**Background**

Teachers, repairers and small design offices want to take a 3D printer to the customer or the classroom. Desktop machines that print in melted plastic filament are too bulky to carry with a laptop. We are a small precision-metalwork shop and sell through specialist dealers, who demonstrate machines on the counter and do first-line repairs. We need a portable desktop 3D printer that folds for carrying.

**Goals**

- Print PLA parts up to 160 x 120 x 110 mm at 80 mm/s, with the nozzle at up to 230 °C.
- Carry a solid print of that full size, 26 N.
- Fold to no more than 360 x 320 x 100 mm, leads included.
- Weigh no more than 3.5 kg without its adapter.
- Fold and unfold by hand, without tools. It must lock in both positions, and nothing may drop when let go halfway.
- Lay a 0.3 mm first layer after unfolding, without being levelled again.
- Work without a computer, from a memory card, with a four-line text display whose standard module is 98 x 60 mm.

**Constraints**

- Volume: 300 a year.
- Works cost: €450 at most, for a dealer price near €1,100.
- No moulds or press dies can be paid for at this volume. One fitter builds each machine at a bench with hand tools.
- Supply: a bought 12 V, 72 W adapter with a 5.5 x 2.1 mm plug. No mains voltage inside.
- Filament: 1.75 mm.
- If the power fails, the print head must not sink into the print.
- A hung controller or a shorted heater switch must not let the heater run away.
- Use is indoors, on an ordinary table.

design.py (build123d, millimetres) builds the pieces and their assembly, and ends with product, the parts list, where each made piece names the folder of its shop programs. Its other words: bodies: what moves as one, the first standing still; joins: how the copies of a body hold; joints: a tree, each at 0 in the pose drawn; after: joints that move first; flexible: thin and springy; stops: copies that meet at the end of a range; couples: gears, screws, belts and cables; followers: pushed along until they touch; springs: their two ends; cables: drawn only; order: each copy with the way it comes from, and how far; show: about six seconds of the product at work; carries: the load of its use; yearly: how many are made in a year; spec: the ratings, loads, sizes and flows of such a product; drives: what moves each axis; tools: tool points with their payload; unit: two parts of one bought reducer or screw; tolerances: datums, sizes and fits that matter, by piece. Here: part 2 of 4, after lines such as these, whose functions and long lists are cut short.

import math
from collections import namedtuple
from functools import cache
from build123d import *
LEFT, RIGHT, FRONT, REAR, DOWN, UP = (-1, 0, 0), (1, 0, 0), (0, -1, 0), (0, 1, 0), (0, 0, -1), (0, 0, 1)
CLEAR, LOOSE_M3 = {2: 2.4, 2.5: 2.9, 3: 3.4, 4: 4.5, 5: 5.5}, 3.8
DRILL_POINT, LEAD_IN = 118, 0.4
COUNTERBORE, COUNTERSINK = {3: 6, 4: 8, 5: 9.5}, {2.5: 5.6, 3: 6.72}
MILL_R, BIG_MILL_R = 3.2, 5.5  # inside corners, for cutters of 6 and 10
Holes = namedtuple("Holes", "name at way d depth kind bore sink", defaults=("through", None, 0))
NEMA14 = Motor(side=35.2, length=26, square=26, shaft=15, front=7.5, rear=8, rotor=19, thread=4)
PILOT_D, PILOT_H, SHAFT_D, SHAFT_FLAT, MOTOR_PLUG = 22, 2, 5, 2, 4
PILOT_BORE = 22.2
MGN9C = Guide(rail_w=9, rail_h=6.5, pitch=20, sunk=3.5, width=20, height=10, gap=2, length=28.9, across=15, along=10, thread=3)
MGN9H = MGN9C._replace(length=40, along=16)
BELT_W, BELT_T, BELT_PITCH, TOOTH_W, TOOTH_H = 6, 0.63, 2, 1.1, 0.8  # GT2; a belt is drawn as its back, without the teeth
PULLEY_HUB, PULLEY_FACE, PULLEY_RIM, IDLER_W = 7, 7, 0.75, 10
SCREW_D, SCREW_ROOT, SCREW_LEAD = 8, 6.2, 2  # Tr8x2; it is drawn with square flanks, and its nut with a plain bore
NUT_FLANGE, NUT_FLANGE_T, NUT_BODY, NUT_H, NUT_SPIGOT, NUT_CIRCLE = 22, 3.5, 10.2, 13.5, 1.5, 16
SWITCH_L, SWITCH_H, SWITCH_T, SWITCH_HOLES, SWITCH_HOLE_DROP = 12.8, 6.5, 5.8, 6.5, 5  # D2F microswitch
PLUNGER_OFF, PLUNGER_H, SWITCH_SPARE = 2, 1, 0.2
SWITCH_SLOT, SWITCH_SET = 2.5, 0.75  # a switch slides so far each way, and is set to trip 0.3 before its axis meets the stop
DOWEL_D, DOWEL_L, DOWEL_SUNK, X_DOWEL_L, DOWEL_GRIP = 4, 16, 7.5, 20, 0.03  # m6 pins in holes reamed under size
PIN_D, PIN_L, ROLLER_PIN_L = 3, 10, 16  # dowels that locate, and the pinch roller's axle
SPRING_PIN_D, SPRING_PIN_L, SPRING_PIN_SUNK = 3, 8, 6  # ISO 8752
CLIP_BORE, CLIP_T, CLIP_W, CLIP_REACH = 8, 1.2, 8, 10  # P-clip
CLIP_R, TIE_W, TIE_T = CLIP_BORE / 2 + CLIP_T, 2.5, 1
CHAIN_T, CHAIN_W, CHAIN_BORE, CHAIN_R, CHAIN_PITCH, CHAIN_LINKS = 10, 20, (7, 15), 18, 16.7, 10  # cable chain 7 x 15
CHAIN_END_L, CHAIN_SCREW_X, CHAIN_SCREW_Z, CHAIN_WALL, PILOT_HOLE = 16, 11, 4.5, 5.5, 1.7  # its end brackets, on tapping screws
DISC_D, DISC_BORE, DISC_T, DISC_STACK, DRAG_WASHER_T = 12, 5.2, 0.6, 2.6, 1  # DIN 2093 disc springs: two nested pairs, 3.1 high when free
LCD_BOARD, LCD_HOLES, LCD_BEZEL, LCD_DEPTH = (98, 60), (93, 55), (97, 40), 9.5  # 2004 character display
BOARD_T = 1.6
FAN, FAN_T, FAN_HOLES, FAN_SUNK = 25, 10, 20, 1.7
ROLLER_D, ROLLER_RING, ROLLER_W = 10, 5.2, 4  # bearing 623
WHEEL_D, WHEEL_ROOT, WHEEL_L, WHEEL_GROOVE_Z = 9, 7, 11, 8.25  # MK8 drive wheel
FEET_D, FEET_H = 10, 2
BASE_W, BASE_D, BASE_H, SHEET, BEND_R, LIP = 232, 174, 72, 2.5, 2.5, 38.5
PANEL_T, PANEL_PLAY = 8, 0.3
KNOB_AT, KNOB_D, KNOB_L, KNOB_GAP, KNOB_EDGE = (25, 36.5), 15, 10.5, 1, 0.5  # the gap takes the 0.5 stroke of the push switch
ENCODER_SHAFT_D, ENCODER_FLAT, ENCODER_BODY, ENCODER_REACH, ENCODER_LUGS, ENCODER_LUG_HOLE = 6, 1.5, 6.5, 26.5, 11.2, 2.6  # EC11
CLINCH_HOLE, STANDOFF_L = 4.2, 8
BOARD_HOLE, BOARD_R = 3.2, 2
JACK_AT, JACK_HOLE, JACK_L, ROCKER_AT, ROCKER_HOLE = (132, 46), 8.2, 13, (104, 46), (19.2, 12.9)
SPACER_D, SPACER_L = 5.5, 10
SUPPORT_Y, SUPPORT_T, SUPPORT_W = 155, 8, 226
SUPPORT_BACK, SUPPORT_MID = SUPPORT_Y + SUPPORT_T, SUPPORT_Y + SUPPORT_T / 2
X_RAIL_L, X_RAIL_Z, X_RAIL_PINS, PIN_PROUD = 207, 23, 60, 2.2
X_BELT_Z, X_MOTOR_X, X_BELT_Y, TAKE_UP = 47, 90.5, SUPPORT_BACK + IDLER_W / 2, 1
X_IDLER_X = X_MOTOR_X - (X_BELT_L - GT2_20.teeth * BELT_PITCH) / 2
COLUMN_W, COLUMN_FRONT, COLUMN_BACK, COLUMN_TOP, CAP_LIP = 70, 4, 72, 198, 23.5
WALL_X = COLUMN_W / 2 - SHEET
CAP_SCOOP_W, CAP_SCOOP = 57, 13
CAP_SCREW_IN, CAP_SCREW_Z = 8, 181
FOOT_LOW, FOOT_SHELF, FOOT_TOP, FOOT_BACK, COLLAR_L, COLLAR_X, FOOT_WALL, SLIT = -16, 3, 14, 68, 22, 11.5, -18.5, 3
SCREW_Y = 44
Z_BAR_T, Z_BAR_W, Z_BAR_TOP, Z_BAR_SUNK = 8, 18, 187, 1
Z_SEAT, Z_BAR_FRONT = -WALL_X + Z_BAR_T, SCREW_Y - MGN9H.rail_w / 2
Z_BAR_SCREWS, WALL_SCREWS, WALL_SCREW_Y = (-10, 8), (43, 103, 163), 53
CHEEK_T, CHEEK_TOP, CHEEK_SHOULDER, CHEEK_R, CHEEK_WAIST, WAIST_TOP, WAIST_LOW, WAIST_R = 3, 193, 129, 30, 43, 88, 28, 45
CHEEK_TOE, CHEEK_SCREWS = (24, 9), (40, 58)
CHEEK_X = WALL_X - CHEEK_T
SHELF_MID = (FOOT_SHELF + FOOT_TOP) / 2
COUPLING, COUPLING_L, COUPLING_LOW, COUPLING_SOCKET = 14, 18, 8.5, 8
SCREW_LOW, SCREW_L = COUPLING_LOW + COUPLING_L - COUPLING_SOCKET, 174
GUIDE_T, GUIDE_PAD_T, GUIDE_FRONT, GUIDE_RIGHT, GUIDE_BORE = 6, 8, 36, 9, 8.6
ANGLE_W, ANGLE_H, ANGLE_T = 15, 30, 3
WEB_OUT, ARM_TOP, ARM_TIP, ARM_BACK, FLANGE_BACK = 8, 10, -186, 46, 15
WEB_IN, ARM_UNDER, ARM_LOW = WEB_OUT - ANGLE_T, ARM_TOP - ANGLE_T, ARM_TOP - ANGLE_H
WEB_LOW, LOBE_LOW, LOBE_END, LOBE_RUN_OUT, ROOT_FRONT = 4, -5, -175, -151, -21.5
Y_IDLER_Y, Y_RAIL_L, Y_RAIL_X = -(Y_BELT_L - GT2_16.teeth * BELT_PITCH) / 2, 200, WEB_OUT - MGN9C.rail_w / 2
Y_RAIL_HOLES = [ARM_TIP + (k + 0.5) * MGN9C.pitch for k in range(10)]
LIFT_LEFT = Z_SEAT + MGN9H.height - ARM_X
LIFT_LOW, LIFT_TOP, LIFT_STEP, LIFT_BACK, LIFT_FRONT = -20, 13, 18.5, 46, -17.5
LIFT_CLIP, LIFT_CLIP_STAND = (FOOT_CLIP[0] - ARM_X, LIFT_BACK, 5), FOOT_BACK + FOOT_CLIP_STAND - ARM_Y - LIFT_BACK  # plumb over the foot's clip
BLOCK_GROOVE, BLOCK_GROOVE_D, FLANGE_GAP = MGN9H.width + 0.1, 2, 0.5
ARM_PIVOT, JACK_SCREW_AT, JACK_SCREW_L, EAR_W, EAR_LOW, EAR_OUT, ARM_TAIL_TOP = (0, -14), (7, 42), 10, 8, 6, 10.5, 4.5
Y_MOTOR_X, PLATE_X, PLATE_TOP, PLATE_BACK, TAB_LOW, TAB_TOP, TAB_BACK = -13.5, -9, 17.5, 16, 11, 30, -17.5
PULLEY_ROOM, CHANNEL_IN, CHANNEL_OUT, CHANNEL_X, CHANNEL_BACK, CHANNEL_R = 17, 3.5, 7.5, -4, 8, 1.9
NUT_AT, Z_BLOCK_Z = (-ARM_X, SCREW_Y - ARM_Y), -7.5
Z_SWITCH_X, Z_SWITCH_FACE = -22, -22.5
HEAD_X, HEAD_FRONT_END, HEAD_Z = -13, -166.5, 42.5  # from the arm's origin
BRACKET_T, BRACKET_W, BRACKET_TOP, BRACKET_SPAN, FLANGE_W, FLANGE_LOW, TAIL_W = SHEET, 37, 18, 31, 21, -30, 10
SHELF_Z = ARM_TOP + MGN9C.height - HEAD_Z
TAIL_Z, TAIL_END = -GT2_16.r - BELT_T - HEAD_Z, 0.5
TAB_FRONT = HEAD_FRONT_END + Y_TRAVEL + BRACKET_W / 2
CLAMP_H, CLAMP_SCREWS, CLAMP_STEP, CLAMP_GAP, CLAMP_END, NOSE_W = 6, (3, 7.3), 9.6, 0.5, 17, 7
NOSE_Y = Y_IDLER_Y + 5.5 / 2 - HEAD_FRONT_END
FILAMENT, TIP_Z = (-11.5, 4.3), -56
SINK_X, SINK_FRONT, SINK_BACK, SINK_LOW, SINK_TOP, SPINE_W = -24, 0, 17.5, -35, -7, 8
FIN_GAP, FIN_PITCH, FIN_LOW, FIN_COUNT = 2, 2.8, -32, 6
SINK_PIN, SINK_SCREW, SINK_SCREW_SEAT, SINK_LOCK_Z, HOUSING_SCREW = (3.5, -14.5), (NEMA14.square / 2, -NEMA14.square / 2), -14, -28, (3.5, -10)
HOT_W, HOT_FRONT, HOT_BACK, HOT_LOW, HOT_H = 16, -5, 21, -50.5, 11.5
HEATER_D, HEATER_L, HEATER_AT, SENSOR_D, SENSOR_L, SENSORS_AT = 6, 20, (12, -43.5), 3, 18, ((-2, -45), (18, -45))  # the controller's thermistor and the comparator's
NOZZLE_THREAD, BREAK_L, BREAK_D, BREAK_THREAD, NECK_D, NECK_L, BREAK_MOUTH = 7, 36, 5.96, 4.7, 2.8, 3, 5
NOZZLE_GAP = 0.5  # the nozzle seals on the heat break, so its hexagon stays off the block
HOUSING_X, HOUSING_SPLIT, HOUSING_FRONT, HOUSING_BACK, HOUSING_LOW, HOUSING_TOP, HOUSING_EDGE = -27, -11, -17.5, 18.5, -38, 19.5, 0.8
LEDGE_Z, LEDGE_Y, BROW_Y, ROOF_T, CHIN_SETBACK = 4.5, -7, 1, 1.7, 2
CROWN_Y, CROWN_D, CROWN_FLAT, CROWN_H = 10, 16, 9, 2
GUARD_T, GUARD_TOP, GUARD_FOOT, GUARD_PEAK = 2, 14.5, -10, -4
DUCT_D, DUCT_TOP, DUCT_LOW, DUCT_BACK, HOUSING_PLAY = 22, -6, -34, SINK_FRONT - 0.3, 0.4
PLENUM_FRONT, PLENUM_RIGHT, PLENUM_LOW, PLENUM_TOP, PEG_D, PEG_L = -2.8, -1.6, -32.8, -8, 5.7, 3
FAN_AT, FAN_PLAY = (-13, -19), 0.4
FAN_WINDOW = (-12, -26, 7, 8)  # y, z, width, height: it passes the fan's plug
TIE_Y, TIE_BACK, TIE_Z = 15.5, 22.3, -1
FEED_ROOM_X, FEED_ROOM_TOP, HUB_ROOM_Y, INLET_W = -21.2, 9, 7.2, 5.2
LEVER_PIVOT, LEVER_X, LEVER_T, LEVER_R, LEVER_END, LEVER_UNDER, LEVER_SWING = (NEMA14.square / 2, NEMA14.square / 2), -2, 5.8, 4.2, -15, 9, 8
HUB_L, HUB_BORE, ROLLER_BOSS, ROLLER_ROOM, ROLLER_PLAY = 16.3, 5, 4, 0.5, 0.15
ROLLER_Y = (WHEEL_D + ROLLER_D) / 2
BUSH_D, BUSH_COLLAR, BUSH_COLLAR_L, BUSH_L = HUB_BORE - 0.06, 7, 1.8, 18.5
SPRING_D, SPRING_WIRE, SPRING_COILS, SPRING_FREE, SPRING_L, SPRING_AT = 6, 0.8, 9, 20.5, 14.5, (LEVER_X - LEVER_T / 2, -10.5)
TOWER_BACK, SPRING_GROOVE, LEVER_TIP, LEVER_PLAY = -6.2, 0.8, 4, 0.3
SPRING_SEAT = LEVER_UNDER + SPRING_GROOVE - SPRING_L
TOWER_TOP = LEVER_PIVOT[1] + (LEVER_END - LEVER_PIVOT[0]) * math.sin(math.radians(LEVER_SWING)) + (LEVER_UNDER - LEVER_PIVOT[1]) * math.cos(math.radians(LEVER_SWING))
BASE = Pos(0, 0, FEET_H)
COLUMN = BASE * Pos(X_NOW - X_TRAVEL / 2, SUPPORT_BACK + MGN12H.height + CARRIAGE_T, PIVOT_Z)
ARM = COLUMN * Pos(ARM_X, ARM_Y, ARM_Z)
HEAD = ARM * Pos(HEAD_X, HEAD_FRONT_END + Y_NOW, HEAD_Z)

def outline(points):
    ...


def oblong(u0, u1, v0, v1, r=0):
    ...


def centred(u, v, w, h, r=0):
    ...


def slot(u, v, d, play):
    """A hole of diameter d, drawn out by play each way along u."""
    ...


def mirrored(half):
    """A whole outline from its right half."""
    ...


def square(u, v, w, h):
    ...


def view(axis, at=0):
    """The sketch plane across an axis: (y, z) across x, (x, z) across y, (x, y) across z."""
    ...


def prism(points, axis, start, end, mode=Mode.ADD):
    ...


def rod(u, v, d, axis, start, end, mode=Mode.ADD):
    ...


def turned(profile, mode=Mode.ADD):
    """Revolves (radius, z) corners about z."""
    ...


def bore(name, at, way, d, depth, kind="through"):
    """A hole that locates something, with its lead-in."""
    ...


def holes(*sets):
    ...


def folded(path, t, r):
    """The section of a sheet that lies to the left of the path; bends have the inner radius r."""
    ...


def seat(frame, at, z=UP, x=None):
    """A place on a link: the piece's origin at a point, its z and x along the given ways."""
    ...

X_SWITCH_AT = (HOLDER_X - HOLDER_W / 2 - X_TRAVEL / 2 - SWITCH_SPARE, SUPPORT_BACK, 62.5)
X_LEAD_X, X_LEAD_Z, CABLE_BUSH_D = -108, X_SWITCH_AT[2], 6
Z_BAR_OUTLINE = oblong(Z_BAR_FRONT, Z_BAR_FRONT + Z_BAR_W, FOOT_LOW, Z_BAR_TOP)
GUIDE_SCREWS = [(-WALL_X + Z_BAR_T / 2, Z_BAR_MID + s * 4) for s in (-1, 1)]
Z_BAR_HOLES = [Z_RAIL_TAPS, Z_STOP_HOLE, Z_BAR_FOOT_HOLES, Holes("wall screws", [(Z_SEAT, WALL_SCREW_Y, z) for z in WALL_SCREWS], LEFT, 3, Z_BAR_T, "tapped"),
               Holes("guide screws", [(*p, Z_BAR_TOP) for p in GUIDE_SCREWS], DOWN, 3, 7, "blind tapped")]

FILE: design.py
def make_z_rail_support():
    with BuildPart() as bar:
        prism(Z_BAR_OUTLINE, "x", -WALL_X, Z_SEAT)
        holes(*Z_BAR_HOLES)
    return bar.part


WALL_PATH = [(COLUMN_W / 2, COLUMN_TOP - CAP_LIP), (COLUMN_W / 2, COLUMN_TOP), (-COLUMN_W / 2, COLUMN_TOP), (-COLUMN_W / 2, FOOT_LOW)]
SCOOP_R = (CAP_SCOOP_W ** 2 / 4 + CAP_SCOOP ** 2) / (2 * CAP_SCOOP)
LIP_R = 3
FINGER_NOTCH, NOTCH_R = (36, 25), 14  # room for a finger on the fold bolt when the column lies folded
WALL_HOLES = Holes("bar screws", [(-COLUMN_W / 2, WALL_SCREW_Y, z) for z in WALL_SCREWS], RIGHT, CLEAR[3], SHEET)
CAP_HOLES = Holes("cheek screws", [(COLUMN_W / 2, y, CAP_SCREW_Z) for y in (COLUMN_FRONT + CAP_SCREW_IN, COLUMN_BACK - CAP_SCREW_IN)], LEFT, CLEAR[3], SHEET)


def make_column_wall():
    with BuildPart() as wall:
        prism(folded(WALL_PATH, SHEET, BEND_R), "y", COLUMN_FRONT, COLUMN_BACK)
        rod(0, COLUMN_FRONT + CAP_SCOOP - SCOOP_R, 2 * SCOOP_R, "z", COLUMN_TOP - SHEET, COLUMN_TOP, Mode.SUBTRACT)
        prism([(0, FOOT_LOW - 1), (FINGER_NOTCH[0], FOOT_LOW - 1), (*FINGER_NOTCH, NOTCH_R), (0, FINGER_NOTCH[1])], "x", -COLUMN_W / 2, -WALL_X, Mode.SUBTRACT)
        fillet(wall.edges().filter_by(Axis.X).filter_by_position(Axis.Z, COLUMN_TOP - CAP_LIP - 0.1, COLUMN_TOP - CAP_LIP + 0.1), LIP_R)
        holes(WALL_HOLES, CAP_HOLES)
    return wall.part


CHEEK_OUTLINE = [(COLUMN_FRONT, CHEEK_TOP), (COLUMN_FRONT, CHEEK_SHOULDER, CHEEK_R), (CHEEK_WAIST, WAIST_TOP, WAIST_R), (CHEEK_WAIST, WAIST_LOW, CHEEK_R), (*CHEEK_TOE, 3), (CHEEK_TOE[0], FOOT_SHELF, 2),
                 (COLUMN_BACK, FOOT_SHELF, 2), (COLUMN_BACK, CHEEK_TOP)]
CHEEK_FOOT_HOLES = Holes("foot screws", [(WALL_X, y, SHELF_MID) for y in CHEEK_SCREWS], LEFT, LOOSE_M3, CHEEK_T)
CHEEK_HOLES = [CHEEK_FOOT_HOLES, Holes("cap screws", [(WALL_X, *p[1:]) for p in CAP_HOLES.at], LEFT, LOOSE_M3, CHEEK_T)]


def make_cheek():
    with BuildPart() as cheek:
        prism(CHEEK_OUTLINE, "x", CHEEK_X, WALL_X)
        holes(*CHEEK_HOLES)
    return cheek.part


GUIDE_OUTLINE = [(-WALL_X, Z_BAR_FRONT + 2, 1), (-WALL_X + 6, GUIDE_FRONT, 1), (GUIDE_RIGHT, GUIDE_FRONT, 3), (GUIDE_RIGHT, Z_BAR_FRONT + Z_BAR_W, 3), (-WALL_X, Z_BAR_FRONT + Z_BAR_W, 1)]
GUIDE_SCREW_HOLES = Holes("screws", [(*p, GUIDE_T) for p in GUIDE_SCREWS], DOWN, CLEAR[3], GUIDE_T)
GUIDE_HOLES = [GUIDE_SCREW_HOLES, Holes("lead screw", [(0, SCREW_Y, GUIDE_PAD_T)], DOWN, GUIDE_BORE, GUIDE_PAD_T)]
GUIDE_PAD = oblong(-GUIDE_RIGHT, GUIDE_RIGHT, GUIDE_FRONT, Z_BAR_FRONT + Z_BAR_W, 3)


def make_screw_guide():
    """Loose round the top of the lead screw; the nut's upper stop. If the motor stalls against it, its pad bears on the cap."""
    with BuildPart() as guide:
        prism(GUIDE_OUTLINE, "z", 0, GUIDE_T)
        prism(GUIDE_PAD, "z", GUIDE_T, GUIDE_PAD_T)
        holes(*GUIDE_HOLES)
    return guide.part


COUPLING_OUTLINE, COUPLING_SCREWS = centred(0, 0, COUPLING, COUPLING, 1), (4.5, COUPLING_L - COUPLING_SOCKET / 2)
COUPLING_HOLES = [Holes("motor shaft", [(0, 0, COUPLING_L)], DOWN, SHAFT_D, COUPLING_L, "reamed"),
                  Holes("set screws", [(COUPLING / 2, 0, z) for z in COUPLING_SCREWS], LEFT, 3, COUPLING / 2 - 1, "tapped")]


def make_coupling():
    with BuildPart() as coupling:
        prism(COUPLING_OUTLINE, "z", 0, COUPLING_L)
        holes(bore("lead screw", [(0, 0, COUPLING_L)], DOWN, SCREW_D, COUPLING_SOCKET), *COUPLING_HOLES)
        chamfer(coupling.faces().sort_by(Axis.Z)[0].inner_wires()[0].edges(), LEAD_IN)
    return coupling.part


# ================================================================ arm
LIFT_BODY = oblong(LIFT_STEP, LIFT_BACK, LIFT_LOW, LIFT_TOP)
LIFT_SIDE = [(LIFT_FRONT, LIFT_LOW), (LIFT_BACK, LIFT_LOW), (LIFT_BACK, LIFT_TOP), (LIFT_STEP, LIFT_TOP), (LIFT_STEP, ARM_UNDER - FLANGE_GAP, MILL_R), (LIFT_FRONT, ARM_UNDER - FLANGE_GAP)]
EAR = oblong(LIFT_BACK - EAR_W, LIFT_BACK, EAR_LOW, LIFT_TOP)
LIFT_PLATE = [(LIFT_FRONT, LIFT_LOW), (LIFT_BACK, LIFT_LOW), (LIFT_BACK, LIFT_TOP), (PLATE_BACK, LIFT_TOP, MILL_R), (PLATE_BACK, PLATE_TOP, 1), (TAB_BACK, PLATE_TOP, MILL_R), (TAB_BACK, TAB_TOP, 1),
              (TAB_FRONT, TAB_TOP, 1), (TAB_FRONT, TAB_LOW, 1), (LIFT_FRONT, TAB_LOW, MILL_R)]
BELT_CHANNELS = [oblong(LIFT_FRONT - 3, CHANNEL_BACK, CHANNEL_IN, CHANNEL_OUT + 2.5, CHANNEL_R), oblong(LIFT_FRONT - 3, 0, -CHANNEL_OUT, -CHANNEL_IN, CHANNEL_R)]
Y_MOTOR_SQUARE = NEMA14.square / 2
Y_SWITCH_AT = (PLATE_X + SWITCH_T, TAB_FRONT + SWITCH_SPARE, ARM_TOP + MGN9C.height + BRACKET_T / 2 + PLUNGER_OFF)
ARM_SCREWS = [(-Y_MOTOR_SQUARE, 0), (NUT_AT[1] - MGN9H.across / 2, Z_BLOCK_Z)]
Z_BLOCK_HOLES = Holes("block screws", [(WEB_IN, *p) for p in square(NUT_AT[1], Z_BLOCK_Z, MGN9H.across, MGN9H.along)], LEFT, CLEAR[3], WEB_IN - LIFT_LEFT, bore=(COUNTERBORE[3], 6))
Y_MOTOR_TOP_HOLES = Holes("upper motor screws", [(PLATE_X, s * Y_MOTOR_SQUARE, Y_MOTOR_SQUARE) for s in (-1, 1)], LEFT, CLEAR[3], PLATE_X - Y_MOTOR_X)
Y_SWITCH_SCREWS = [(Y_SWITCH_AT[1] + SWITCH_HOLE_DROP, Y_SWITCH_AT[2] + s * SWITCH_HOLES / 2) for s in (-1, 1)]
Z_SWITCH_HOLES = Holes("Z switch", [(Z_SWITCH_X + s * SWITCH_HOLES / 2, LIFT_BACK, Z_SWITCH_FACE + SWITCH_HOLE_DROP) for s in (-1, 1)], FRONT, 2, 5.2, "blind tapped")
NUT_HOLES = Holes("nut screws", [(NUT_AT[0] + s * NUT_CIRCLE / 2, NUT_AT[1], LIFT_TOP) for s in (-1, 1)], DOWN, 3, 7.5, "blind tapped")
ARM_PIN_HOLE = bore("arm pivot", [(WEB_IN, *ARM_PIVOT)], LEFT, PIN_D - DOWEL_GRIP, WEB_IN - Y_MOTOR_X, "reamed")
JACK_SCREW_HOLE = Holes("levelling screw", [(*JACK_SCREW_AT, LIFT_TOP)], DOWN, 3, LIFT_TOP - EAR_LOW, "tapped")
LIFT_HOLES = [Z_BLOCK_HOLES, Y_MOTOR_TOP_HOLES, Z_SWITCH_HOLES, NUT_HOLES, ARM_PIN_HOLE, JACK_SCREW_HOLE, Holes("cable clip", [LIFT_CLIP], FRONT, 3, 6, "blind tapped"),
              Holes("lower motor screws", [(WEB_IN, s * Y_MOTOR_SQUARE, -Y_MOTOR_SQUARE) for s in (-1, 1)], LEFT, CLEAR[3], WEB_IN - Y_MOTOR_X),
              Holes("arm screws", [(WEB_IN, *p) for p in ARM_SCREWS], LEFT, 3, 7, "blind tapped"),
              Holes("lead screw", [(*NUT_AT, LIFT_TOP)], DOWN, 9, LIFT_TOP - LIFT_LOW, bore=(11, 2))]  # the nut floats, and is tightened last with the arm low
Y_MOTOR_PILOT = bore("motor pilot", [(Y_MOTOR_X, 0, 0)], RIGHT, PILOT_BORE, PILOT_H + 0.2)


def make_z_carriage():
    """Joins Z block, nut, arm and Y motor; the Y belt leaves its pulley through two channels. A groove clocks it on the block.
    The arm pivots on a dowel, and its weight holds its tail against the levelling screw in the ear: a twelfth of a turn is 0.12 over the Y travel; the four side screws then lock it."""
    with BuildPart() as lift:
        prism(LIFT_BODY, "x", LIFT_LEFT - BLOCK_GROOVE_D, Y_MOTOR_X)
        prism(centred(LIFT_LEFT - BLOCK_GROOVE_D, NUT_AT[1], 2 * BLOCK_GROOVE_D, BLOCK_GROOVE), "z", LIFT_LOW, LIFT_TOP, Mode.SUBTRACT)
        prism(LIFT_PLATE, "x", Y_MOTOR_X, PLATE_X)
        prism(LIFT_SIDE, "x", PLATE_X, WEB_IN)
        prism(EAR, "x", WEB_IN, EAR_OUT)
        rod(0, 0, PULLEY_ROOM, "x", Y_MOTOR_X, WEB_IN, Mode.SUBTRACT)
        for channel in BELT_CHANNELS:
            prism(channel, "x", CHANNEL_X, WEB_IN, Mode.SUBTRACT)
        for p in Y_SWITCH_SCREWS:
            prism(slot(*p, SWITCH_SLOT, SWITCH_SET), "x", Y_MOTOR_X, PLATE_X, Mode.SUBTRACT)
        holes(Y_MOTOR_PILOT, *LIFT_HOLES)
    return lift.part


ANGLE_SECTION = [(WEB_OUT, ARM_TOP), (WEB_OUT - ANGLE_W, ARM_TOP), (WEB_OUT - ANGLE_W, ARM_UNDER), (WEB_IN, ARM_UNDER), (WEB_IN, ARM_LOW), (WEB_OUT, ARM_LOW)]
ARM_TAIL = LIFT_BACK - EAR_W - 3
WEB_OUTLINE = [(ARM_TIP, ARM_TOP), (ARM_TIP, LOBE_LOW, 2), (LOBE_END, LOBE_LOW, 6), (LOBE_RUN_OUT, WEB_LOW, 12), (ROOT_FRONT, WEB_LOW, 7), (ROOT_FRONT, ARM_LOW, 6), (ARM_BACK, ARM_LOW),
               (ARM_BACK, ARM_TAIL_TOP), (ARM_TAIL, ARM_TAIL_TOP, MILL_R), (ARM_TAIL, ARM_TOP)]
IDLER_HOLE, FLANGE_R = 3.2, 2.5
IDLER_SLOT = slot(Y_IDLER_Y, 0, IDLER_HOLE, TAKE_UP)
FLANGE_CUT = oblong(WEB_OUT - ANGLE_W - 4, WEB_IN, FLANGE_BACK, ARM_BACK + 4, FLANGE_R)
Y_RAIL_TAPS = Holes("rail screws", [(Y_RAIL_X, y, ARM_TOP) for y in Y_RAIL_HOLES], DOWN, 3, ANGLE_T, "tapped")
ARM_MOTOR_HOLES = Holes("motor screws", [(WEB_OUT, s * Y_MOTOR_SQUARE, -Y_MOTOR_SQUARE) for s in (-1, 1)], LEFT, LOOSE_M3, ANGLE_T)
ARM_ROOT_HOLES = Holes("root screws", [(WEB_OUT, *p) for p in ARM_SCREWS], LEFT, LOOSE_M3, ANGLE_T)
ARM_HOLES = [Y_RAIL_TAPS, ARM_MOTOR_HOLES, ARM_ROOT_HOLES, Holes("pivot", [(WEB_OUT, *ARM_PIVOT)], LEFT, PIN_D + 0.1, ANGLE_T)]


def make_arm():
    with BuildPart() as arm:
        prism(ANGLE_SECTION, "y", ARM_TIP, ARM_BACK)
        prism(WEB_OUTLINE, "x", WEB_OUT - ANGLE_W, WEB_OUT, Mode.INTERSECT)
        prism(FLANGE_CUT, "z", ARM_UNDER, ARM_TOP, Mode.SUBTRACT)
        prism(IDLER_SLOT, "x", WEB_IN, WEB_OUT, Mode.SUBTRACT)
        holes(*ARM_HOLES)
    return arm.part


# ================================================================ head
BRACKET_PATH = [(0, BRACKET_TOP), (0, SHELF_Z), (BRACKET_SPAN - BRACKET_T, SHELF_Z), (BRACKET_SPAN - BRACKET_T, TAIL_Z), (TAIL_END, TAIL_Z)]
SHELF_END, BRACKET_R, TAIL_R = BRACKET_SPAN - 2 * BRACKET_T, 2, 1.5
Y_BLOCK_HOLES = Holes("block screws", [(*p, SHELF_Z + BRACKET_T) for p in square(Y_RAIL_X - HEAD_X, 0, MGN9C.across, MGN9C.along)], DOWN, CLEAR[3], BRACKET_T)
FEED_MOTOR_HOLES = Holes("motor screws", [(0, *p) for p in ((-LEVER_PIVOT[0], LEVER_PIVOT[1]), LEVER_PIVOT, SINK_SCREW)], RIGHT, CLEAR[3], BRACKET_T)
CLAMP_SCREW_HOLES = Holes("clamp screws", [(x, 0, TAIL_Z - BRACKET_T) for x in CLAMP_SCREWS], UP, CLEAR[2], BRACKET_T)
BRACKET_HOLES = [Y_BLOCK_HOLES, FEED_MOTOR_HOLES, CLAMP_SCREW_HOLES, Holes("heat sink pin", [(0, *SINK_PIN)], RIGHT, SPRING_PIN_D + 0.1, BRACKET_T)]


def make_head_bracket():
    with BuildPart() as bracket:
        prism(folded(BRACKET_PATH, BRACKET_T, BRACKET_T), "y", -BRACKET_W / 2, BRACKET_W / 2)
        for s in (-1, 1):
            prism(oblong(SHELF_END, BRACKET_SPAN, s * FLANGE_W / 2, s * BRACKET_W), "z", FLANGE_LOW, 0, Mode.SUBTRACT)
            prism([(s * TAIL_W / 2, FLANGE_LOW, TAIL_R), (s * BRACKET_W, FLANGE_LOW), (s * BRACKET_W, TIP_Z), (s * TAIL_W / 2, TIP_Z)], "x", 0, BRACKET_SPAN, Mode.SUBTRACT)
        fillet(bracket.edges().filter_by(Axis.X).group_by(Axis.Z)[-1], BRACKET_R)
        rod(0, 0, PILOT_BORE, "x", 0, BRACKET_T, Mode.SUBTRACT)
        holes(*BRACKET_HOLES)
    return bracket.part


CLAMP_OUTLINE = [(TAIL_END, NOSE_Y, 0.5), (TAIL_END + NOSE_W, NOSE_Y, 0.5), (TAIL_END + NOSE_W, -TAIL_W / 2, MILL_R), (CLAMP_END, -TAIL_W / 2, 0.5), (CLAMP_END, TAIL_W / 2, 0.5), (TAIL_END, TAIL_W / 2, 0.5)]
CLAMP_GROOVES, CLAMP_GROOVE = [(k - 1.5) * BELT_PITCH for k in range(4)], 1
CLAMP_HOLES = [Holes("screws", [(x, 0, 0) for x in CLAMP_SCREWS], UP, 2, CLAMP_H, "tapped")]


def make_y_belt_clamp():
    """Its ribs take the belt's teeth and squeeze its back by a fifth on the bracket's tail; its nose is the head's front stop."""
    with BuildPart() as clamp:
        prism(CLAMP_OUTLINE, "z", 0, CLAMP_H)
        prism(oblong(CLAMP_STEP, CLAMP_END, NOSE_Y, TAIL_W), "z", 0, CLAMP_GAP, Mode.SUBTRACT)
        for y in CLAMP_GROOVES:
            prism([(CLAMP_STEP, y - CLAMP_GROOVE / 2, CLAMP_GROOVE / 2), (CLAMP_END, y - CLAMP_GROOVE / 2), (CLAMP_END, y + CLAMP_GROOVE / 2), (CLAMP_STEP, y + CLAMP_GROOVE / 2, CLAMP_GROOVE / 2)],
                  "z", CLAMP_GAP, CLAMP_GAP + TOOTH_H, Mode.SUBTRACT)
        holes(*CLAMP_HOLES)
    return clamp.part


SINK_OUTLINE = oblong(SINK_FRONT, SINK_BACK, SINK_LOW, SINK_TOP)
SINK_SCREW_HOLE = Holes("screw", [(SINK_X, *SINK_SCREW)], RIGHT, CLEAR[3], -SINK_X, bore=(COUNTERBORE[3], SINK_SCREW_SEAT - SINK_X))
SINK_HOLES = [SINK_SCREW_HOLE, Holes("housing screw", [(SINK_X, *HOUSING_SCREW)], RIGHT, 3, 6, "blind tapped"), bore("pin", [(0, *SINK_PIN)], LEFT, SPRING_PIN_D, SPRING_PIN_SUNK, "blind"),
              bore("heat break", [(*FILAMENT, SINK_LOW)], UP, 6, SINK_TOP - SINK_LOW, "reamed"),
              Holes("set screw", [(FILAMENT[0], SINK_BACK, SINK_LOCK_Z)], FRONT, 3, SINK_BACK - FILAMENT[1] - 1, "tapped")]
FIN_GAPS = [(outside, FILAMENT[0] + s * SPINE_W / 2, FIN_LOW + k * FIN_PITCH) for outside, s in ((SINK_X, -1), (0, 1)) for k in range(FIN_COUNT)]  # mouth, root, height


def make_heat_sink():
    """Fins on both sides of a spine leave 192 mm2 for the fan's air. One screw clamps it to bracket and motor; a pin clocks it.
    The heat break runs right through it, in thermal paste, and is locked with the nozzle on the deck and the Z block on its dowel."""
    with BuildPart() as sink:
        prism(SINK_OUTLINE, "x", SINK_X, 0)
        for mouth, root, z in FIN_GAPS:
            prism(oblong(mouth, root, z - FIN_GAP / 2, z + FIN_GAP / 2), "y", SINK_FRONT, SINK_BACK, Mode.SUBTRACT)
        holes(*SINK_HOLES)
    return sink.part


HOT_LEFT, HOT_OUTLINE = FILAMENT[0] - HOT_W / 2, oblong(HOT_FRONT, HOT_BACK, HOT_LOW, HOT_LOW + HOT_H, 0.5)
HOT_HOLES = [Holes("nozzle and heat break", [(*FILAMENT, HOT_LOW)], UP, 6, HOT_H, "tapped"), bore("heater", [(HOT_LEFT, *HEATER_AT)], RIGHT, HEATER_D, HOT_W, "reamed"),
             bore("thermistors", [(HOT_LEFT, *p) for p in SENSORS_AT], RIGHT, SENSOR_D, HOT_W, "reamed"),
             *[Holes("set screw", [(FILAMENT[0], y, HOT_LOW)], UP, 3, z - HOT_LOW, "tapped") for y, z in (HEATER_AT, *SENSORS_AT)]]


def make_heater_block():
    with BuildPart() as block:
        prism(HOT_OUTLINE, "x", HOT_LEFT, HOT_LEFT + HOT_W)
        holes(*HOT_HOLES)
    return block.part


FAN_SCREWS, FAN_SEAT = square(*FAN_AT, FAN_HOLES, FAN_HOLES), HOUSING_FRONT + FAN_T
HOUSING_CHIN = [(HOUSING_FRONT, HOUSING_LOW, 1), (FAN_SEAT - CHIN_SETBACK, HOUSING_LOW, 1), (PLENUM_FRONT - CHIN_SETBACK, DUCT_LOW)]
HOUSING_SIDE = HOUSING_CHIN + [(HOUSING_BACK, DUCT_LOW, 2), (HOUSING_BACK, HOUSING_TOP, 1), (BROW_Y, HOUSING_TOP, 4), (LEDGE_Y, LEDGE_Z + 1.5, 2), (HOUSING_FRONT, LEDGE_Z, 2.5)]
HOUSING_TOWER = HOUSING_CHIN + [(DUCT_BACK, DUCT_LOW), (DUCT_BACK, DUCT_TOP), (TOWER_BACK, DUCT_TOP), (TOWER_BACK, TOWER_TOP), (HOUSING_FRONT, TOWER_TOP, 2.5)]
HOUSING_ROOF = [(BROW_Y, HOUSING_TOP - ROOF_T), (HOUSING_BACK, HOUSING_TOP - ROOF_T), (HOUSING_BACK, HOUSING_TOP, 1), (BROW_Y, HOUSING_TOP, 1)]
HOUSING_GUARD = [(GUARD_FOOT, 0), (-HOUSING_PLAY, 0), (-HOUSING_PLAY, GUARD_TOP), (GUARD_PEAK, GUARD_TOP, 1), (GUARD_FOOT, LEDGE_Z)]
HOUSING_CROWN = [(0, 0), (CROWN_D / 2, 0), (CROWN_FLAT / 2, CROWN_H, 5), (0, CROWN_H)]
FEED_ROOM = [(TOWER_BACK, DUCT_TOP), (DUCT_BACK, DUCT_TOP), (DUCT_BACK, SINK_TOP), (HOUSING_BACK, SINK_TOP), (HOUSING_BACK, HOUSING_TOP - ROOF_T), (HUB_ROOM_Y, HOUSING_TOP - ROOF_T, LEVER_R),
             (HUB_ROOM_Y, FEED_ROOM_TOP), (0, FEED_ROOM_TOP, 2), (TOWER_BACK, LEDGE_Z - 1, 2)]
HOUSING_SCREW_HOLE = Holes("screw", [(HOUSING_X, *HOUSING_SCREW)], RIGHT, CLEAR[3], SINK_X - HOUSING_X, sink=COUNTERSINK[3])
HOUSING_HOLES = [HOUSING_SCREW_HOLE, Holes("fan screws", [(x, FAN_SEAT, z) for x, z in FAN_SCREWS], REAR, PILOT_HOLE, DUCT_BACK - FAN_SEAT),
                 Holes("filament", [(*FILAMENT, HOUSING_TOP + CROWN_H)], DOWN, 2.4, HOUSING_TOP + CROWN_H - FEED_ROOM_TOP, sink=BREAK_MOUTH + 1),
                 Holes("spring", [(*SPRING_AT, TOWER_TOP)], DOWN, SPRING_D + 2 * LEVER_PLAY, TOWER_TOP - SPRING_SEAT)]

def make_head_housing():
    """Covers feeder and heat sink, carries the fan in its front, spreads its air over the fins, seats the feed spring and leads the filament in. A peg in the sink clocks it."""
    with BuildPart() as housing:
        prism(HOUSING_SIDE, "x", HOUSING_X, HOUSING_SPLIT)
        fillet(housing.faces().sort_by(Axis.X)[0].edges(), HOUSING_EDGE)
        prism(HOUSING_TOWER, "x", HOUSING_SPLIT, -HOUSING_PLAY)
        prism(HOUSING_ROOF, "x", HOUSING_SPLIT, -HOUSING_PLAY)
        prism(HOUSING_GUARD, "y", HOUSING_FRONT, HOUSING_FRONT + GUARD_T)
        rod(-LEVER_PIVOT[0], LEVER_PIVOT[1], COUNTERBORE[3] + HOUSING_PLAY, "x", LEVER_X, 0, Mode.SUBTRACT)
        with Locations((FILAMENT[0], CROWN_Y, HOUSING_TOP)):
            add(Solid.revolve(Plane.XZ * outline(HOUSING_CROWN), 360, Axis.Z))
        prism(oblong(FILAMENT[1] - INLET_W / 2, HUB_ROOM_Y, FEED_ROOM_TOP, HOUSING_TOP - ROOF_T), "x", HOUSING_SPLIT, LEVER_X - LEVER_T - HOUSING_PLAY)
        prism(oblong(DUCT_BACK, HOUSING_BACK, HOUSING_LOW, SINK_TOP + HOUSING_PLAY), "x", SINK_X, 0, Mode.SUBTRACT)
        rod(*SINK_SCREW, PEG_D, "x", SINK_X, SINK_X + PEG_L)
        prism(FEED_ROOM, "x", FEED_ROOM_X, HOUSING_SPLIT, Mode.SUBTRACT)
        prism(centred(*FAN_AT, FAN + 2 * FAN_PLAY, FAN + 2 * FAN_PLAY), "y", HOUSING_FRONT, FAN_SEAT, Mode.SUBTRACT)
        rod(*FAN_AT, DUCT_D, "y", FAN_SEAT, PLENUM_FRONT, Mode.SUBTRACT)
        prism(oblong(SINK_X - HOUSING_PLAY, PLENUM_RIGHT, PLENUM_LOW, PLENUM_TOP + HOUSING_PLAY, 1), "y", PLENUM_FRONT, DUCT_BACK, Mode.SUBTRACT)
        prism(centred(*FAN_WINDOW, 1), "x", HOUSING_X, FAN_AT[0], Mode.SUBTRACT)
        prism(oblong(TIE_Y - TIE_T - HOUSING_PLAY, TIE_Y, TIE_Z - TIE_W / 2 - HOUSING_PLAY, TIE_Z + TIE_W / 2 + HOUSING_PLAY), "x", HOUSING_X, FEED_ROOM_X, Mode.SUBTRACT)
        holes(*HOUSING_HOLES)
    return housing.part


HUB_END = LEVER_X - HUB_L
LEVER_HOLES = [bore("bush", [(HUB_END, *LEVER_PIVOT)], RIGHT, HUB_BORE, HUB_L, "reamed"), bore("roller axle", [(HUB_END, ROLLER_Y, 0)], RIGHT, PIN_D - 2 * DOWEL_GRIP, HUB_L, "reamed")]


def make_feed_lever():
    """A fork round the pinch roller, on a hub that spans both roller and spring."""
    with BuildPart() as lever:
        with BuildSketch(view("x", HUB_END)):
            with Locations(LEVER_PIVOT):
                Circle(LEVER_R)
            with Locations((ROLLER_Y, 0)):
                Circle(ROLLER_BOSS)
            make_hull()
        extrude(amount=HUB_L)
        prism([(LEVER_END, LEVER_UNDER), (LEVER_PIVOT[0], LEVER_UNDER), (LEVER_PIVOT[0], LEVER_PIVOT[1] + LEVER_R), (LEVER_END, LEVER_UNDER + LEVER_TIP, 1.5)], "x", LEVER_X - LEVER_T, LEVER_X)
        rod(ROLLER_Y, 0, ROLLER_D + 4 * ROLLER_ROOM, "x", FILAMENT[0] - ROLLER_W / 2 - ROLLER_ROOM, FILAMENT[0] + ROLLER_W / 2 + ROLLER_ROOM, Mode.SUBTRACT)
        for s in (-1, 1):
            rod(ROLLER_Y, 0, ROLLER_RING, "x", *sorted(FILAMENT[0] + s * (ROLLER_W / 2 + gap) for gap in (ROLLER_PLAY, ROLLER_ROOM)))
        prism(centred(SPRING_AT[1], LEVER_UNDER, SPRING_D + 2 * LEVER_PLAY, 2 * SPRING_GROOVE), "x", LEVER_X - LEVER_T, LEVER_X, Mode.SUBTRACT)
        holes(*LEVER_HOLES)
    return lever.part


BUSH_BORE = 3.1
BUSH_PROFILE = [(BUSH_BORE / 2, 0), (BUSH_COLLAR / 2, 0), (BUSH_COLLAR / 2, BUSH_COLLAR_L), (BUSH_D / 2, BUSH_COLLAR_L), (BUSH_D / 2, BUSH_L - 0.3), (BUSH_D / 2 - 0.3, BUSH_L), (BUSH_BORE / 2, BUSH_L)]


def make_lever_bush():
    with BuildPart() as bush:
        turned(BUSH_PROFILE)
    return bush.part


def make_feed_spring():
    """The coil's envelope, as it sits with no filament in the feeder."""
    return ring(SPRING_D - 2 * SPRING_WIRE, SPRING_D, 0, SPRING_L)


# ================================================================ bought parts
def ring(bore, outside, start, end):
    with BuildPart() as part:
        turned(oblong(bore / 2, outside / 2, start, end))
    return part.part


HEADS = {"ISO4762": {2: (3.8, 2, 1.5), 3: (5.5, 3, 2.5), 4: (7, 4, 3), 5: (8.5, 5, 4)}, "ISO7380": {3: (5.7, 1.65, 2)}, "ISO10642": {2.5: (5.6, 1.55, 1.5), 3: (6.72, 1.86, 2)},
         "ISO4026": {3: (3, 0, 1.5), 4: (4, 0, 2)}, "TAPPING": {2.2: (4.2, 1.8, 1.5)}, "ISO4017": {3: (3, 2, 5.5)}}  # head across, head high, key


@cache
def make_screw(name):
    kind, size = name.split()
    d, length = (float(v) for v in size.lstrip("M").split("x"))
    (head, high, key), r = HEADS[kind][d], d / 2
    tip = [(0, -length), (0.2, -length), (r, 0.8 * d - length)] if kind == "TAPPING" else [(0, -length), (0.76 * r, -length), (r, 0.24 * r - length)]
    top = {"ISO4762": [(r, 0), (head / 2, 0), (head / 2, high, 0.3), (0, high)], "ISO10642": [(r, -high), (head / 2, 0), (0, 0)], "ISO4026": [(r, 0), (0, 0)], "ISO4017": [(r, 0), (0, 0)]}.get(
        kind, [(r, 0), (head / 2, 0), (head / 2, 0.2 * high), (0.33 * head, high, 0.3 * head), (0, high)])
    with BuildPart() as screw:
        turned(tip + top)
        with BuildSketch(Plane.XY.offset(top[-1][1])):
            RegularPolygon(key / 2, 6, major_radius=False)
        if kind == "ISO4017":
            extrude(amount=high)
        else:
            extrude(amount=-0.4 * d, mode=Mode.SUBTRACT)
    return screw.part


@cache
def make_nut(d, flats, high, collar=0):
    with BuildPart() as nut:
        with BuildSketch():
            RegularPolygon(flats / 2, 6, major_radius=False)
        extrude(amount=high)
        if collar:
            rod(0, 0, flats - 0.4, "z", high, high + collar)
        rod(0, 0, d, "z", 0, high + collar, Mode.SUBTRACT)
    return nut.part


def revolved(profile):
    with BuildPart() as part:
        turned(profile)
    return part.part


def make_dowel(d, length):
    r, edge = d / 2, d / 10
    return revolved([(0, 0), (r - edge, 0), (r, edge), (r, length - edge), (r - edge, length), (0, length)])


def make_disc_springs():
    """The four discs as one stack, pressed to their working height"""
    inner, outer, cone = DISC_BORE / 2, DISC_D / 2, DISC_STACK / 2 - 2 * DISC_T
    return revolved([(inner, 0), (outer, cone), (outer, DISC_STACK - cone), (inner, DISC_STACK), (inner, DISC_STACK / 2 + cone), (outer - DISC_T, DISC_STACK / 2), (inner, DISC_STACK / 2 - cone)])


def make_chain_end():
    """Its origin lies on the last link's pivot; it is open on the side away from its foot."""
    half = CHAIN_T / 2
    with BuildPart() as bracket:
        prism([(-CHAIN_END_L, -half), (half, -half, half), (half, half, half), (-CHAIN_END_L, half)], "z", -CHAIN_W / 2, CHAIN_W / 2)
        prism([(-CHAIN_END_L, -half), (half, -half), (half, half), (-half, half), (-half, CHAIN_BORE[0] / 2), (-CHAIN_END_L, CHAIN_BORE[0] / 2)], "z", -CHAIN_BORE[1] / 2, CHAIN_BORE[1] / 2, Mode.SUBTRACT)
        holes(Holes("pivots", [(0, 0, CHAIN_W / 2)], DOWN, 3, CHAIN_W), Holes("screws", [(-CHAIN_SCREW_X, half, s * CHAIN_SCREW_Z) for s in (-1, 1)], FRONT, CLEAR[2], half))
    return bracket.part


def make_rubber_foot():
    return revolved([(0, 0), (FEET_D / 2, 0), (FEET_D / 2 - 0.8, -FEET_H), (0, -FEET_H)])


def make_clinch_nut():
    return revolved([(1.5, -0.9), (CLINCH_HOLE / 2, -0.9), (CLINCH_HOLE / 2, 0), (3.15, 0), (3.15, 1.5), (1.5, 1.5)])


def make_cable_bush():
    r = CABLE_BUSH_D / 2
    return revolved([(r - 1, 1), (r + 1, 1), (r + 1, 0), (r, 0), (r, -SUPPORT_T), (r + 0.3, -SUPPORT_T), (r - 0.3, -SUPPORT_T - 1.5), (r - 1, -SUPPORT_T - 1.5)])


def make_cable_clip():
    """Its origin lies under its screw; the cables run along y."""
    far, near = CLIP_REACH + CLIP_R, CLIP_REACH - CLIP_R
    with BuildPart() as clip:
        prism([(-CLIP_W / 2, 0), (far, 0, CLIP_R), (far, 2 * CLIP_R, CLIP_R), (near, 2 * CLIP_R, CLIP_R), (near, 2 * CLIP_T), (-CLIP_W / 2, 2 * CLIP_T)], "y", -CLIP_W / 2, CLIP_W / 2)
        rod(CLIP_REACH, CLIP_R, CLIP_BORE, "y", -CLIP_W, CLIP_W, Mode.SUBTRACT)
        rod(0, 0, CLEAR[3], "z", 0, 2 * CLIP_T, Mode.SUBTRACT)
    return clip.part


def make_cable_tie():
    """As drawn tight round the housing's rear edge and the leads of heater, thermistor and fan."""
    with BuildPart() as tie:
        prism(oblong(HOUSING_X - TIE_T, FEED_ROOM_X + TIE_T, TIE_Y - TIE_T, TIE_BACK + TIE_T, TIE_T), "z", -TIE_W / 2, TIE_W / 2)
        prism(oblong(HOUSING_X, HOUSING_X + 4.5, TIE_BACK, TIE_BACK + 3.5, 0.5), "z", -2.2, 2.2)
        prism(oblong(HOUSING_X, FEED_ROOM_X, TIE_Y, TIE_BACK), "z", -TIE_W, TIE_W, Mode.SUBTRACT)
    return tie.part


def make_power_socket():  # for a 5.5 x 2.1 barrel plug
    return revolved([(0, -JACK_L), (3.25, -JACK_L), (3.25, -8), (4, -8), (4, 0), (5, 0), (5, 2), (2.8, 2), (2.8, -7), (1, -7), (1, 1), (0, 1)])


def make_roller_outer_ring():
    inner, lip, shield = ROLLER_RING / 2 + 0.05, 4.2, 0.3
    return revolved([(inner, shield), (lip, shield), (lip, 0), (ROLLER_D / 2, 0), (ROLLER_D / 2, ROLLER_W), (lip, ROLLER_W), (lip, ROLLER_W - shield), (inner, ROLLER_W - shield)])


def cut_corners(side, corner):
    h = side / 2
    return mirrored([(h - corner, -h), (h, corner - h), (h, h - corner), (h - corner, h)])


def motor_threads(m):
    return Holes("mounting", [(*p, 0) for p in square(0, 0, m.square, m.square)], DOWN, 3, m.thread)


def make_motor_front(m):
    with BuildPart() as cap:
        prism(cut_corners(m.side, 2.5), "z", -m.front, 0)
        rod(0, 0, PILOT_D, "z", 0, PILOT_H)
        rod(0, 0, SHAFT_D + 0.1, "z", -m.front, PILOT_H, Mode.SUBTRACT)
        holes(motor_threads(m))
    return cap.part


def make_motor_stator(m):
    with BuildPart() as stator:
        prism(cut_corners(m.side, 5), "z", m.rear - m.length, -m.front)
        rod(0, 0, m.rotor + 0.4, "z", -m.length, 0, Mode.SUBTRACT)
    return stator.part


def make_motor_rear(m):
    """With the heads of the four tie screws, and a keyed JST PH socket on its +y side."""
    back = -m.length
    with BuildPart() as cap:
        prism(cut_corners(m.side, 2.5), "z", back, back + m.rear)
        prism(oblong(-7, 7, m.side / 2, m.side / 2 + MOTOR_PLUG), "z", back + 1, back + m.rear - 1)
        rod(0, 0, SHAFT_D + 0.1, "z", back, 0, Mode.SUBTRACT)
        rod(0, 0, 8, "z", back, back + 2.5, Mode.SUBTRACT)
        with BuildSketch(Plane.XY.offset(back)):
            with PolarLocations(m.square / math.sqrt(2) + 3, 4, 45):
                SlotCenterToCenter(6, 6.4)
        extrude(amount=2.5, mode=Mode.SUBTRACT)
        with BuildSketch(Plane.XY.offset(back + 2.5)):
            with GridLocations(m.square, m.square, 2, 2):
                Circle(2.5)
                Rectangle(2.8, 0.7, mode=Mode.SUBTRACT)
                Rectangle(0.7, 2.8, mode=Mode.SUBTRACT)
        extrude(amount=-2)
    return cap.part


def make_motor_rotor(m):
    with BuildPart() as rotor:
        rod(0, 0, SHAFT_D, "z", 1 - m.length, m.shaft)
        rod(0, 0, m.rotor, "z", m.rear - m.length + 0.1, -m.front - 0.1)
        prism(oblong(SHAFT_FLAT, SHAFT_D, -SHAFT_D, SHAFT_D), "z", PILOT_H + 1, m.shaft, Mode.SUBTRACT)
    return rotor.part


def rail_section(g, play=0.0):
    w, h, race = g.rail_w / 2 + play, g.rail_h + play, g.rail_h - 2.2
    return mirrored([(w, 0), (w, race - 0.9), (w - 0.9, race), (w, race + 0.9), (w, h - 0.3), (w - 0.3, h)])


def make_rail(g, start, end, screws):
    with BuildPart() as rail:
        prism(rail_section(g), "x", start, end)
        holes(Holes("screws", [(x, 0, g.rail_h) for x in screws], DOWN, 3.5, g.rail_h, bore=(6, g.sunk)))
    return rail.part


def block_threads(g):
    return Holes("mounting", [(*p, g.height) for p in square(0, 0, g.along, g.across)], DOWN, 3, g.thread)


def make_block(g):
    with BuildPart() as block:
        prism(oblong(-g.width / 2, g.width / 2, g.gap, g.height, 0.3), "x", 5 - g.length / 2, g.length / 2 - 5)
        prism(oblong(0.2 - g.width / 2, g.width / 2 - 0.2, g.gap + 0.1, g.height - 0.3, 0.6), "x", -g.length / 2, g.length / 2)
        prism(rail_section(g, 0.04), "x", -g.length, g.length, Mode.SUBTRACT)
        holes(block_threads(g))
    return block.part


def teeth(r, count, d, start, end):
    with Locations(*[Rot(0, 0, (k + 0.5) * 360 / count) * Pos(r, 0, (start + end) / 2) for k in range(count)]):
        Cylinder(d / 2, end - start, mode=Mode.SUBTRACT)


def set_screw_thread(r, z):
    return Holes("set screw", [(r, 0, z)], LEFT, 3, r - 1.5)


PULLEY_SCREW_Z = -PULLEY_FACE / 2 - PULLEY_HUB / 2


def make_pulley(p):
    """Its origin lies in the middle of the belt."""
    half = PULLEY_FACE / 2
    with BuildPart() as pulley:
        turned([(SHAFT_D / 2, -half - PULLEY_HUB), (p.flange / 2, -half - PULLEY_HUB), (p.flange / 2, -half), (p.r, -half), (p.r, half), (p.flange / 2, half), (p.flange / 2, half + PULLEY_RIM), (SHAFT_D / 2, half + PULLEY_RIM)])
        teeth(p.r - 0.2, p.teeth, TOOTH_W, -half, half)
        holes(set_screw_thread(p.flange / 2, PULLEY_SCREW_Z))
    return pulley.part


def make_idler_wheel(p):
    half, rim = PULLEY_FACE / 2, PULLEY_FACE / 2 + PULLEY_RIM
    with BuildPart() as idler:
        turned([(3.05, -2), (2.55, -2), (2.55, -rim), (p.flange / 2, -rim), (p.flange / 2, -half), (p.r, -half), (p.r, half), (p.flange / 2, half), (p.flange / 2, rim), (2.55, rim), (2.55, 2), (3.05, 2)])
        teeth(p.r - 0.2, p.teeth, TOOTH_W, -half, half)
    return idler.part


def make_idler_hub():
    return revolved([(1.5, -IDLER_W / 2), (2.5, -IDLER_W / 2), (2.5, -1.95), (3, -1.95), (3, 1.95), (2.5, 1.95), (2.5, IDLER_W / 2), (1.5, IDLER_W / 2)])


def make_belt(p, span):
    with BuildPart() as belt:
        with BuildSketch():
            SlotCenterToCenter(span, 2 * (p.r + BELT_T))
            SlotCenterToCenter(span, 2 * p.r, mode=Mode.SUBTRACT)
        extrude(amount=BELT_W / 2, both=True)
    return belt.part


def make_lead_screw():
    """One twisted turn of the square thread, repeated along the length."""
    with BuildSketch() as section:
        Circle(SCREW_D / 2)
        Rectangle(2 * SCREW_D, SCREW_D, align=(Align.CENTER, Align.MAX), mode=Mode.SUBTRACT)
        Circle(SCREW_ROOT / 2)
    turn = Solid.extrude_linear_with_rotation(section.face(), (0, 0, 0), (0, 0, SCREW_LEAD), 360)
    ends, count = turn.faces().filter_by(GeomType.PLANE).sort_by(Axis.Z), round(SCREW_L / SCREW_LEAD)
    flanks = [Pos(0, 0, k * SCREW_LEAD) * f for k in range(count) for f in turn.faces() if f.geom_type != GeomType.PLANE]
    return Solid(Shell([ends[0], *flanks, Pos(0, 0, SCREW_L - SCREW_LEAD) * ends[-1]]))


def make_lead_nut():
    with BuildPart() as nut:
        turned([(SCREW_D / 2 + 0.03, -NUT_SPIGOT), (NUT_BODY / 2, -NUT_SPIGOT), (NUT_BODY / 2, 0), (NUT_FLANGE / 2, 0), (NUT_FLANGE / 2, NUT_FLANGE_T), (NUT_BODY / 2, NUT_FLANGE_T), (NUT_BODY / 2, NUT_H), (SCREW_D / 2 + 0.03, NUT_H)])
        with PolarLocations(NUT_CIRCLE / 2, 4):
            Hole(3.5 / 2)
    return nut.part


def make_switch_body():
    """The plunger stands on the face y = 0; the screws run along z."""
    with BuildPart() as body:
        prism(oblong(-SWITCH_L / 2, SWITCH_L / 2, -SWITCH_H, 0), "z", 0, SWITCH_T)
        for x in (-5.1, 0, 5.1):
            prism(centred(x, -SWITCH_H - 1.5, 0.6, 3), "z", SWITCH_T / 2 - 0.5, SWITCH_T / 2 + 0.5)
        prism(centred(PLUNGER_OFF, 0, 1.3, 2 * (1.5 + PLUNGER_H - SWITCH_SPARE)), "z", 1.4, SWITCH_T - 1.4, Mode.SUBTRACT)
        holes(Holes("screws", [(s * SWITCH_HOLES / 2, -SWITCH_HOLE_DROP, SWITCH_T) for s in (-1, 1)], DOWN, 2.1, SWITCH_T))
    return body.part


def make_switch_plunger():
    with BuildPart() as plunger:
        prism(oblong(PLUNGER_OFF - 0.6, PLUNGER_OFF + 0.6, -1.5, PLUNGER_H, 0.3), "z", 1.45, SWITCH_T - 1.45)
    return plunger.part


def make_display():
    with BuildPart() as display:
        prism(centred(0, 0, *LCD_BEZEL), "y", 0, LCD_DEPTH)
        prism(centred(0, 0, *LCD_BOARD), "y", LCD_DEPTH, LCD_DEPTH + BOARD_T)
        prism(centred(-22, 27, 41, 2.5), "y", LCD_DEPTH + BOARD_T, LCD_DEPTH + BOARD_T + 2.5)
        holes(Holes("screws", [(x, LCD_DEPTH, z) for x, z in square(0, 0, *LCD_HOLES)], REAR, BOARD_HOLE, BOARD_T))
    return display.part


def make_encoder_body():
    with BuildPart() as body:
        prism(centred(0, 0, 12, 12), "z", 0, ENCODER_BODY)
        rod(0, 0, 7, "z", ENCODER_BODY, ENCODER_BODY + 7)
        rod(0, 0, ENCODER_SHAFT_D + 0.1, "z", 3, ENCODER_REACH, Mode.SUBTRACT)
    return body.part


def make_encoder_shaft():
    with BuildPart() as shaft:
        rod(0, 0, ENCODER_SHAFT_D, "z", 3, ENCODER_REACH)
        prism(oblong(ENCODER_FLAT, 4, -4, 4), "z", ENCODER_REACH - 7, ENCODER_REACH, Mode.SUBTRACT)
    return shaft.part


def make_rocker():
    with BuildPart() as rocker:
        prism(centred(0, 0, 19, 12.7), "z", -11, 0)
        prism(centred(0, 0, 21, 15, 1), "z", 0, 2)
        prism([(-8.3, 2), (8.3, 2), (8.3, 5), (0, 3.1), (-8.3, 3.1)], "y", -5, 5)
        for x in (-3.5, 3.5):
            prism(centred(x, 0, 0.8, 4.8), "z", -17, -11)
    return rocker.part


WHEEL_SCREW_Z = 2.7


def make_drive_wheel():
    with BuildPart() as wheel:
        turned([(SHAFT_D / 2, 0), (WHEEL_D / 2, 0), (WHEEL_D / 2, WHEEL_GROOVE_Z - 1.4), (WHEEL_ROOT / 2, WHEEL_GROOVE_Z - 0.7), (WHEEL_ROOT / 2, WHEEL_GROOVE_Z + 0.7), (WHEEL_D / 2, WHEEL_GROOVE_Z + 1.4),
                (WHEEL_D / 2, WHEEL_L), (SHAFT_D / 2, WHEEL_L)])
        teeth(WHEEL_ROOT / 2, 24, 0.6, WHEEL_GROOVE_Z - 0.6, WHEEL_GROOVE_Z + 0.6)
        holes(set_screw_thread(WHEEL_D / 2, WHEEL_SCREW_Z))
    return wheel.part


def make_nozzle():
    tip, hexagon = TIP_Z - HOT_LOW, -NOZZLE_GAP - 3
    with BuildPart() as nozzle:
        with BuildSketch(Plane.XY.offset(hexagon)):
            RegularPolygon(7 / 2, 6, major_radius=False)
        extrude(amount=3)
        turned([(0, tip), (0.5, tip), (2.5, hexagon), (3, hexagon), (3, NOZZLE_THREAD), (0, NOZZLE_THREAD)])
        turned([(0, tip), (0.2, tip), (0.2, tip + 0.6), (1, tip + 2), (1, NOZZLE_THREAD), (0, NOZZLE_THREAD)], Mode.SUBTRACT)
    return nozzle.part


def make_heat_break():
    shank = BREAK_THREAD + NECK_L
    return revolved([(1, 0), (3, 0), (3, BREAK_THREAD), (NECK_D / 2, BREAK_THREAD), (NECK_D / 2, shank), (BREAK_D / 2, shank), (BREAK_D / 2, BREAK_L), (BREAK_MOUTH / 2, BREAK_L), (1, BREAK_L - BREAK_MOUTH / 2)])


def make_fan_frame():
    """The motor's boss and its struts face forward, at z = 0."""
    with BuildPart() as frame:
        prism(centred(0, 0, FAN, FAN, 2), "z", -FAN_T, 0)
        rod(0, 0, FAN - 1.2, "z", -FAN_T, 0, Mode.SUBTRACT)
        with BuildSketch():
            Circle(7.5)
            with PolarLocations(9.5, 3, 100):
                Rectangle(5.6, 1.4)
        extrude(amount=-1.5)
        rod(0, 0, 5, "z", -7, 0)
        holes(Holes("screws", [(*p, 0) for p in square(0, 0, FAN_HOLES, FAN_HOLES)], DOWN, 2.6, FAN_T, bore=(4.4, FAN_SUNK)))
    return frame.part


def make_fan_rotor():
    with BuildPart() as rotor:
        rod(0, 0, 14, "z", 1 - FAN_T, -2)
        with PolarLocations(9, 7):
            with Locations((0, 0, -5.5)):
                Box(4.6, 0.6, 6.5, rotation=(40, 0, 0))
        rod(0, 0, 5.1, "z", -7.05, 0, Mode.SUBTRACT)
    return rotor.part


# ================================================================ places
X_MOTOR = seat(BASE, (X_MOTOR_X, SUPPORT_Y, X_BELT_Z), REAR, DOWN)
Z_MOTOR = seat(COLUMN, (0, SCREW_Y, FOOT_SHELF), UP, RIGHT)
Y_MOTOR = seat(ARM, (Y_MOTOR_X, 0, 0), RIGHT, REAR)
FEED_MOTOR = seat(HEAD, (BRACKET_T, 0, 0), LEFT, UP)
SMALL_MOTORS = [Z_MOTOR, Y_MOTOR, FEED_MOTOR]
X_PULLEY, Y_PULLEY = X_MOTOR * Pos(0, 0, X_BELT_Y - SUPPORT_Y), Y_MOTOR * Pos(0, 0, -Y_MOTOR_X)
X_IDLER, Y_IDLER = seat(BASE, (X_IDLER_X, X_BELT_Y, X_BELT_Z), REAR), seat(ARM, (0, Y_IDLER_Y, 0), RIGHT, REAR)
WHEEL = FEED_MOTOR * Pos(0, 0, BRACKET_T - FILAMENT[0] - WHEEL_GROOVE_Z)
X_RAIL, Y_RAIL, Z_RAIL = seat(BASE, (0, SUPPORT_BACK, X_RAIL_Z), REAR, RIGHT), seat(ARM, (Y_RAIL_X, 0, ARM_TOP), UP, REAR), seat(COLUMN, (Z_SEAT, SCREW_Y, 0), RIGHT, UP)
SWITCHES = [seat(BASE, X_SWITCH_AT, REAR, UP), seat(ARM, Y_SWITCH_AT, LEFT, DOWN), seat(ARM, (Z_SWITCH_X, LIFT_BACK + SWITCH_T, Z_SWITCH_FACE), FRONT, LEFT)]
ENCODER = seat(BASE, (KNOB_AT[0], PANEL_T + SPACER_L, KNOB_AT[1]), FRONT, RIGHT)
KNOB = seat(BASE, (KNOB_AT[0], -KNOB_GAP, KNOB_AT[1]), FRONT, DOWN)
COUPLING_PLACE = COLUMN * Pos(0, SCREW_Y, COUPLING_LOW)
ROLLER, FAN_PLACE = seat(HEAD, (FILAMENT[0] + ROLLER_W / 2, ROLLER_Y, 0), LEFT), seat(HEAD, (FAN_AT[0], HOUSING_FRONT, FAN_AT[1]), FRONT, RIGHT)
JACK, ROCKER = seat(BASE, (-BASE_W / 2, *JACK_AT), LEFT, REAR), seat(BASE, (-BASE_W / 2, *ROCKER_AT), LEFT, REAR)
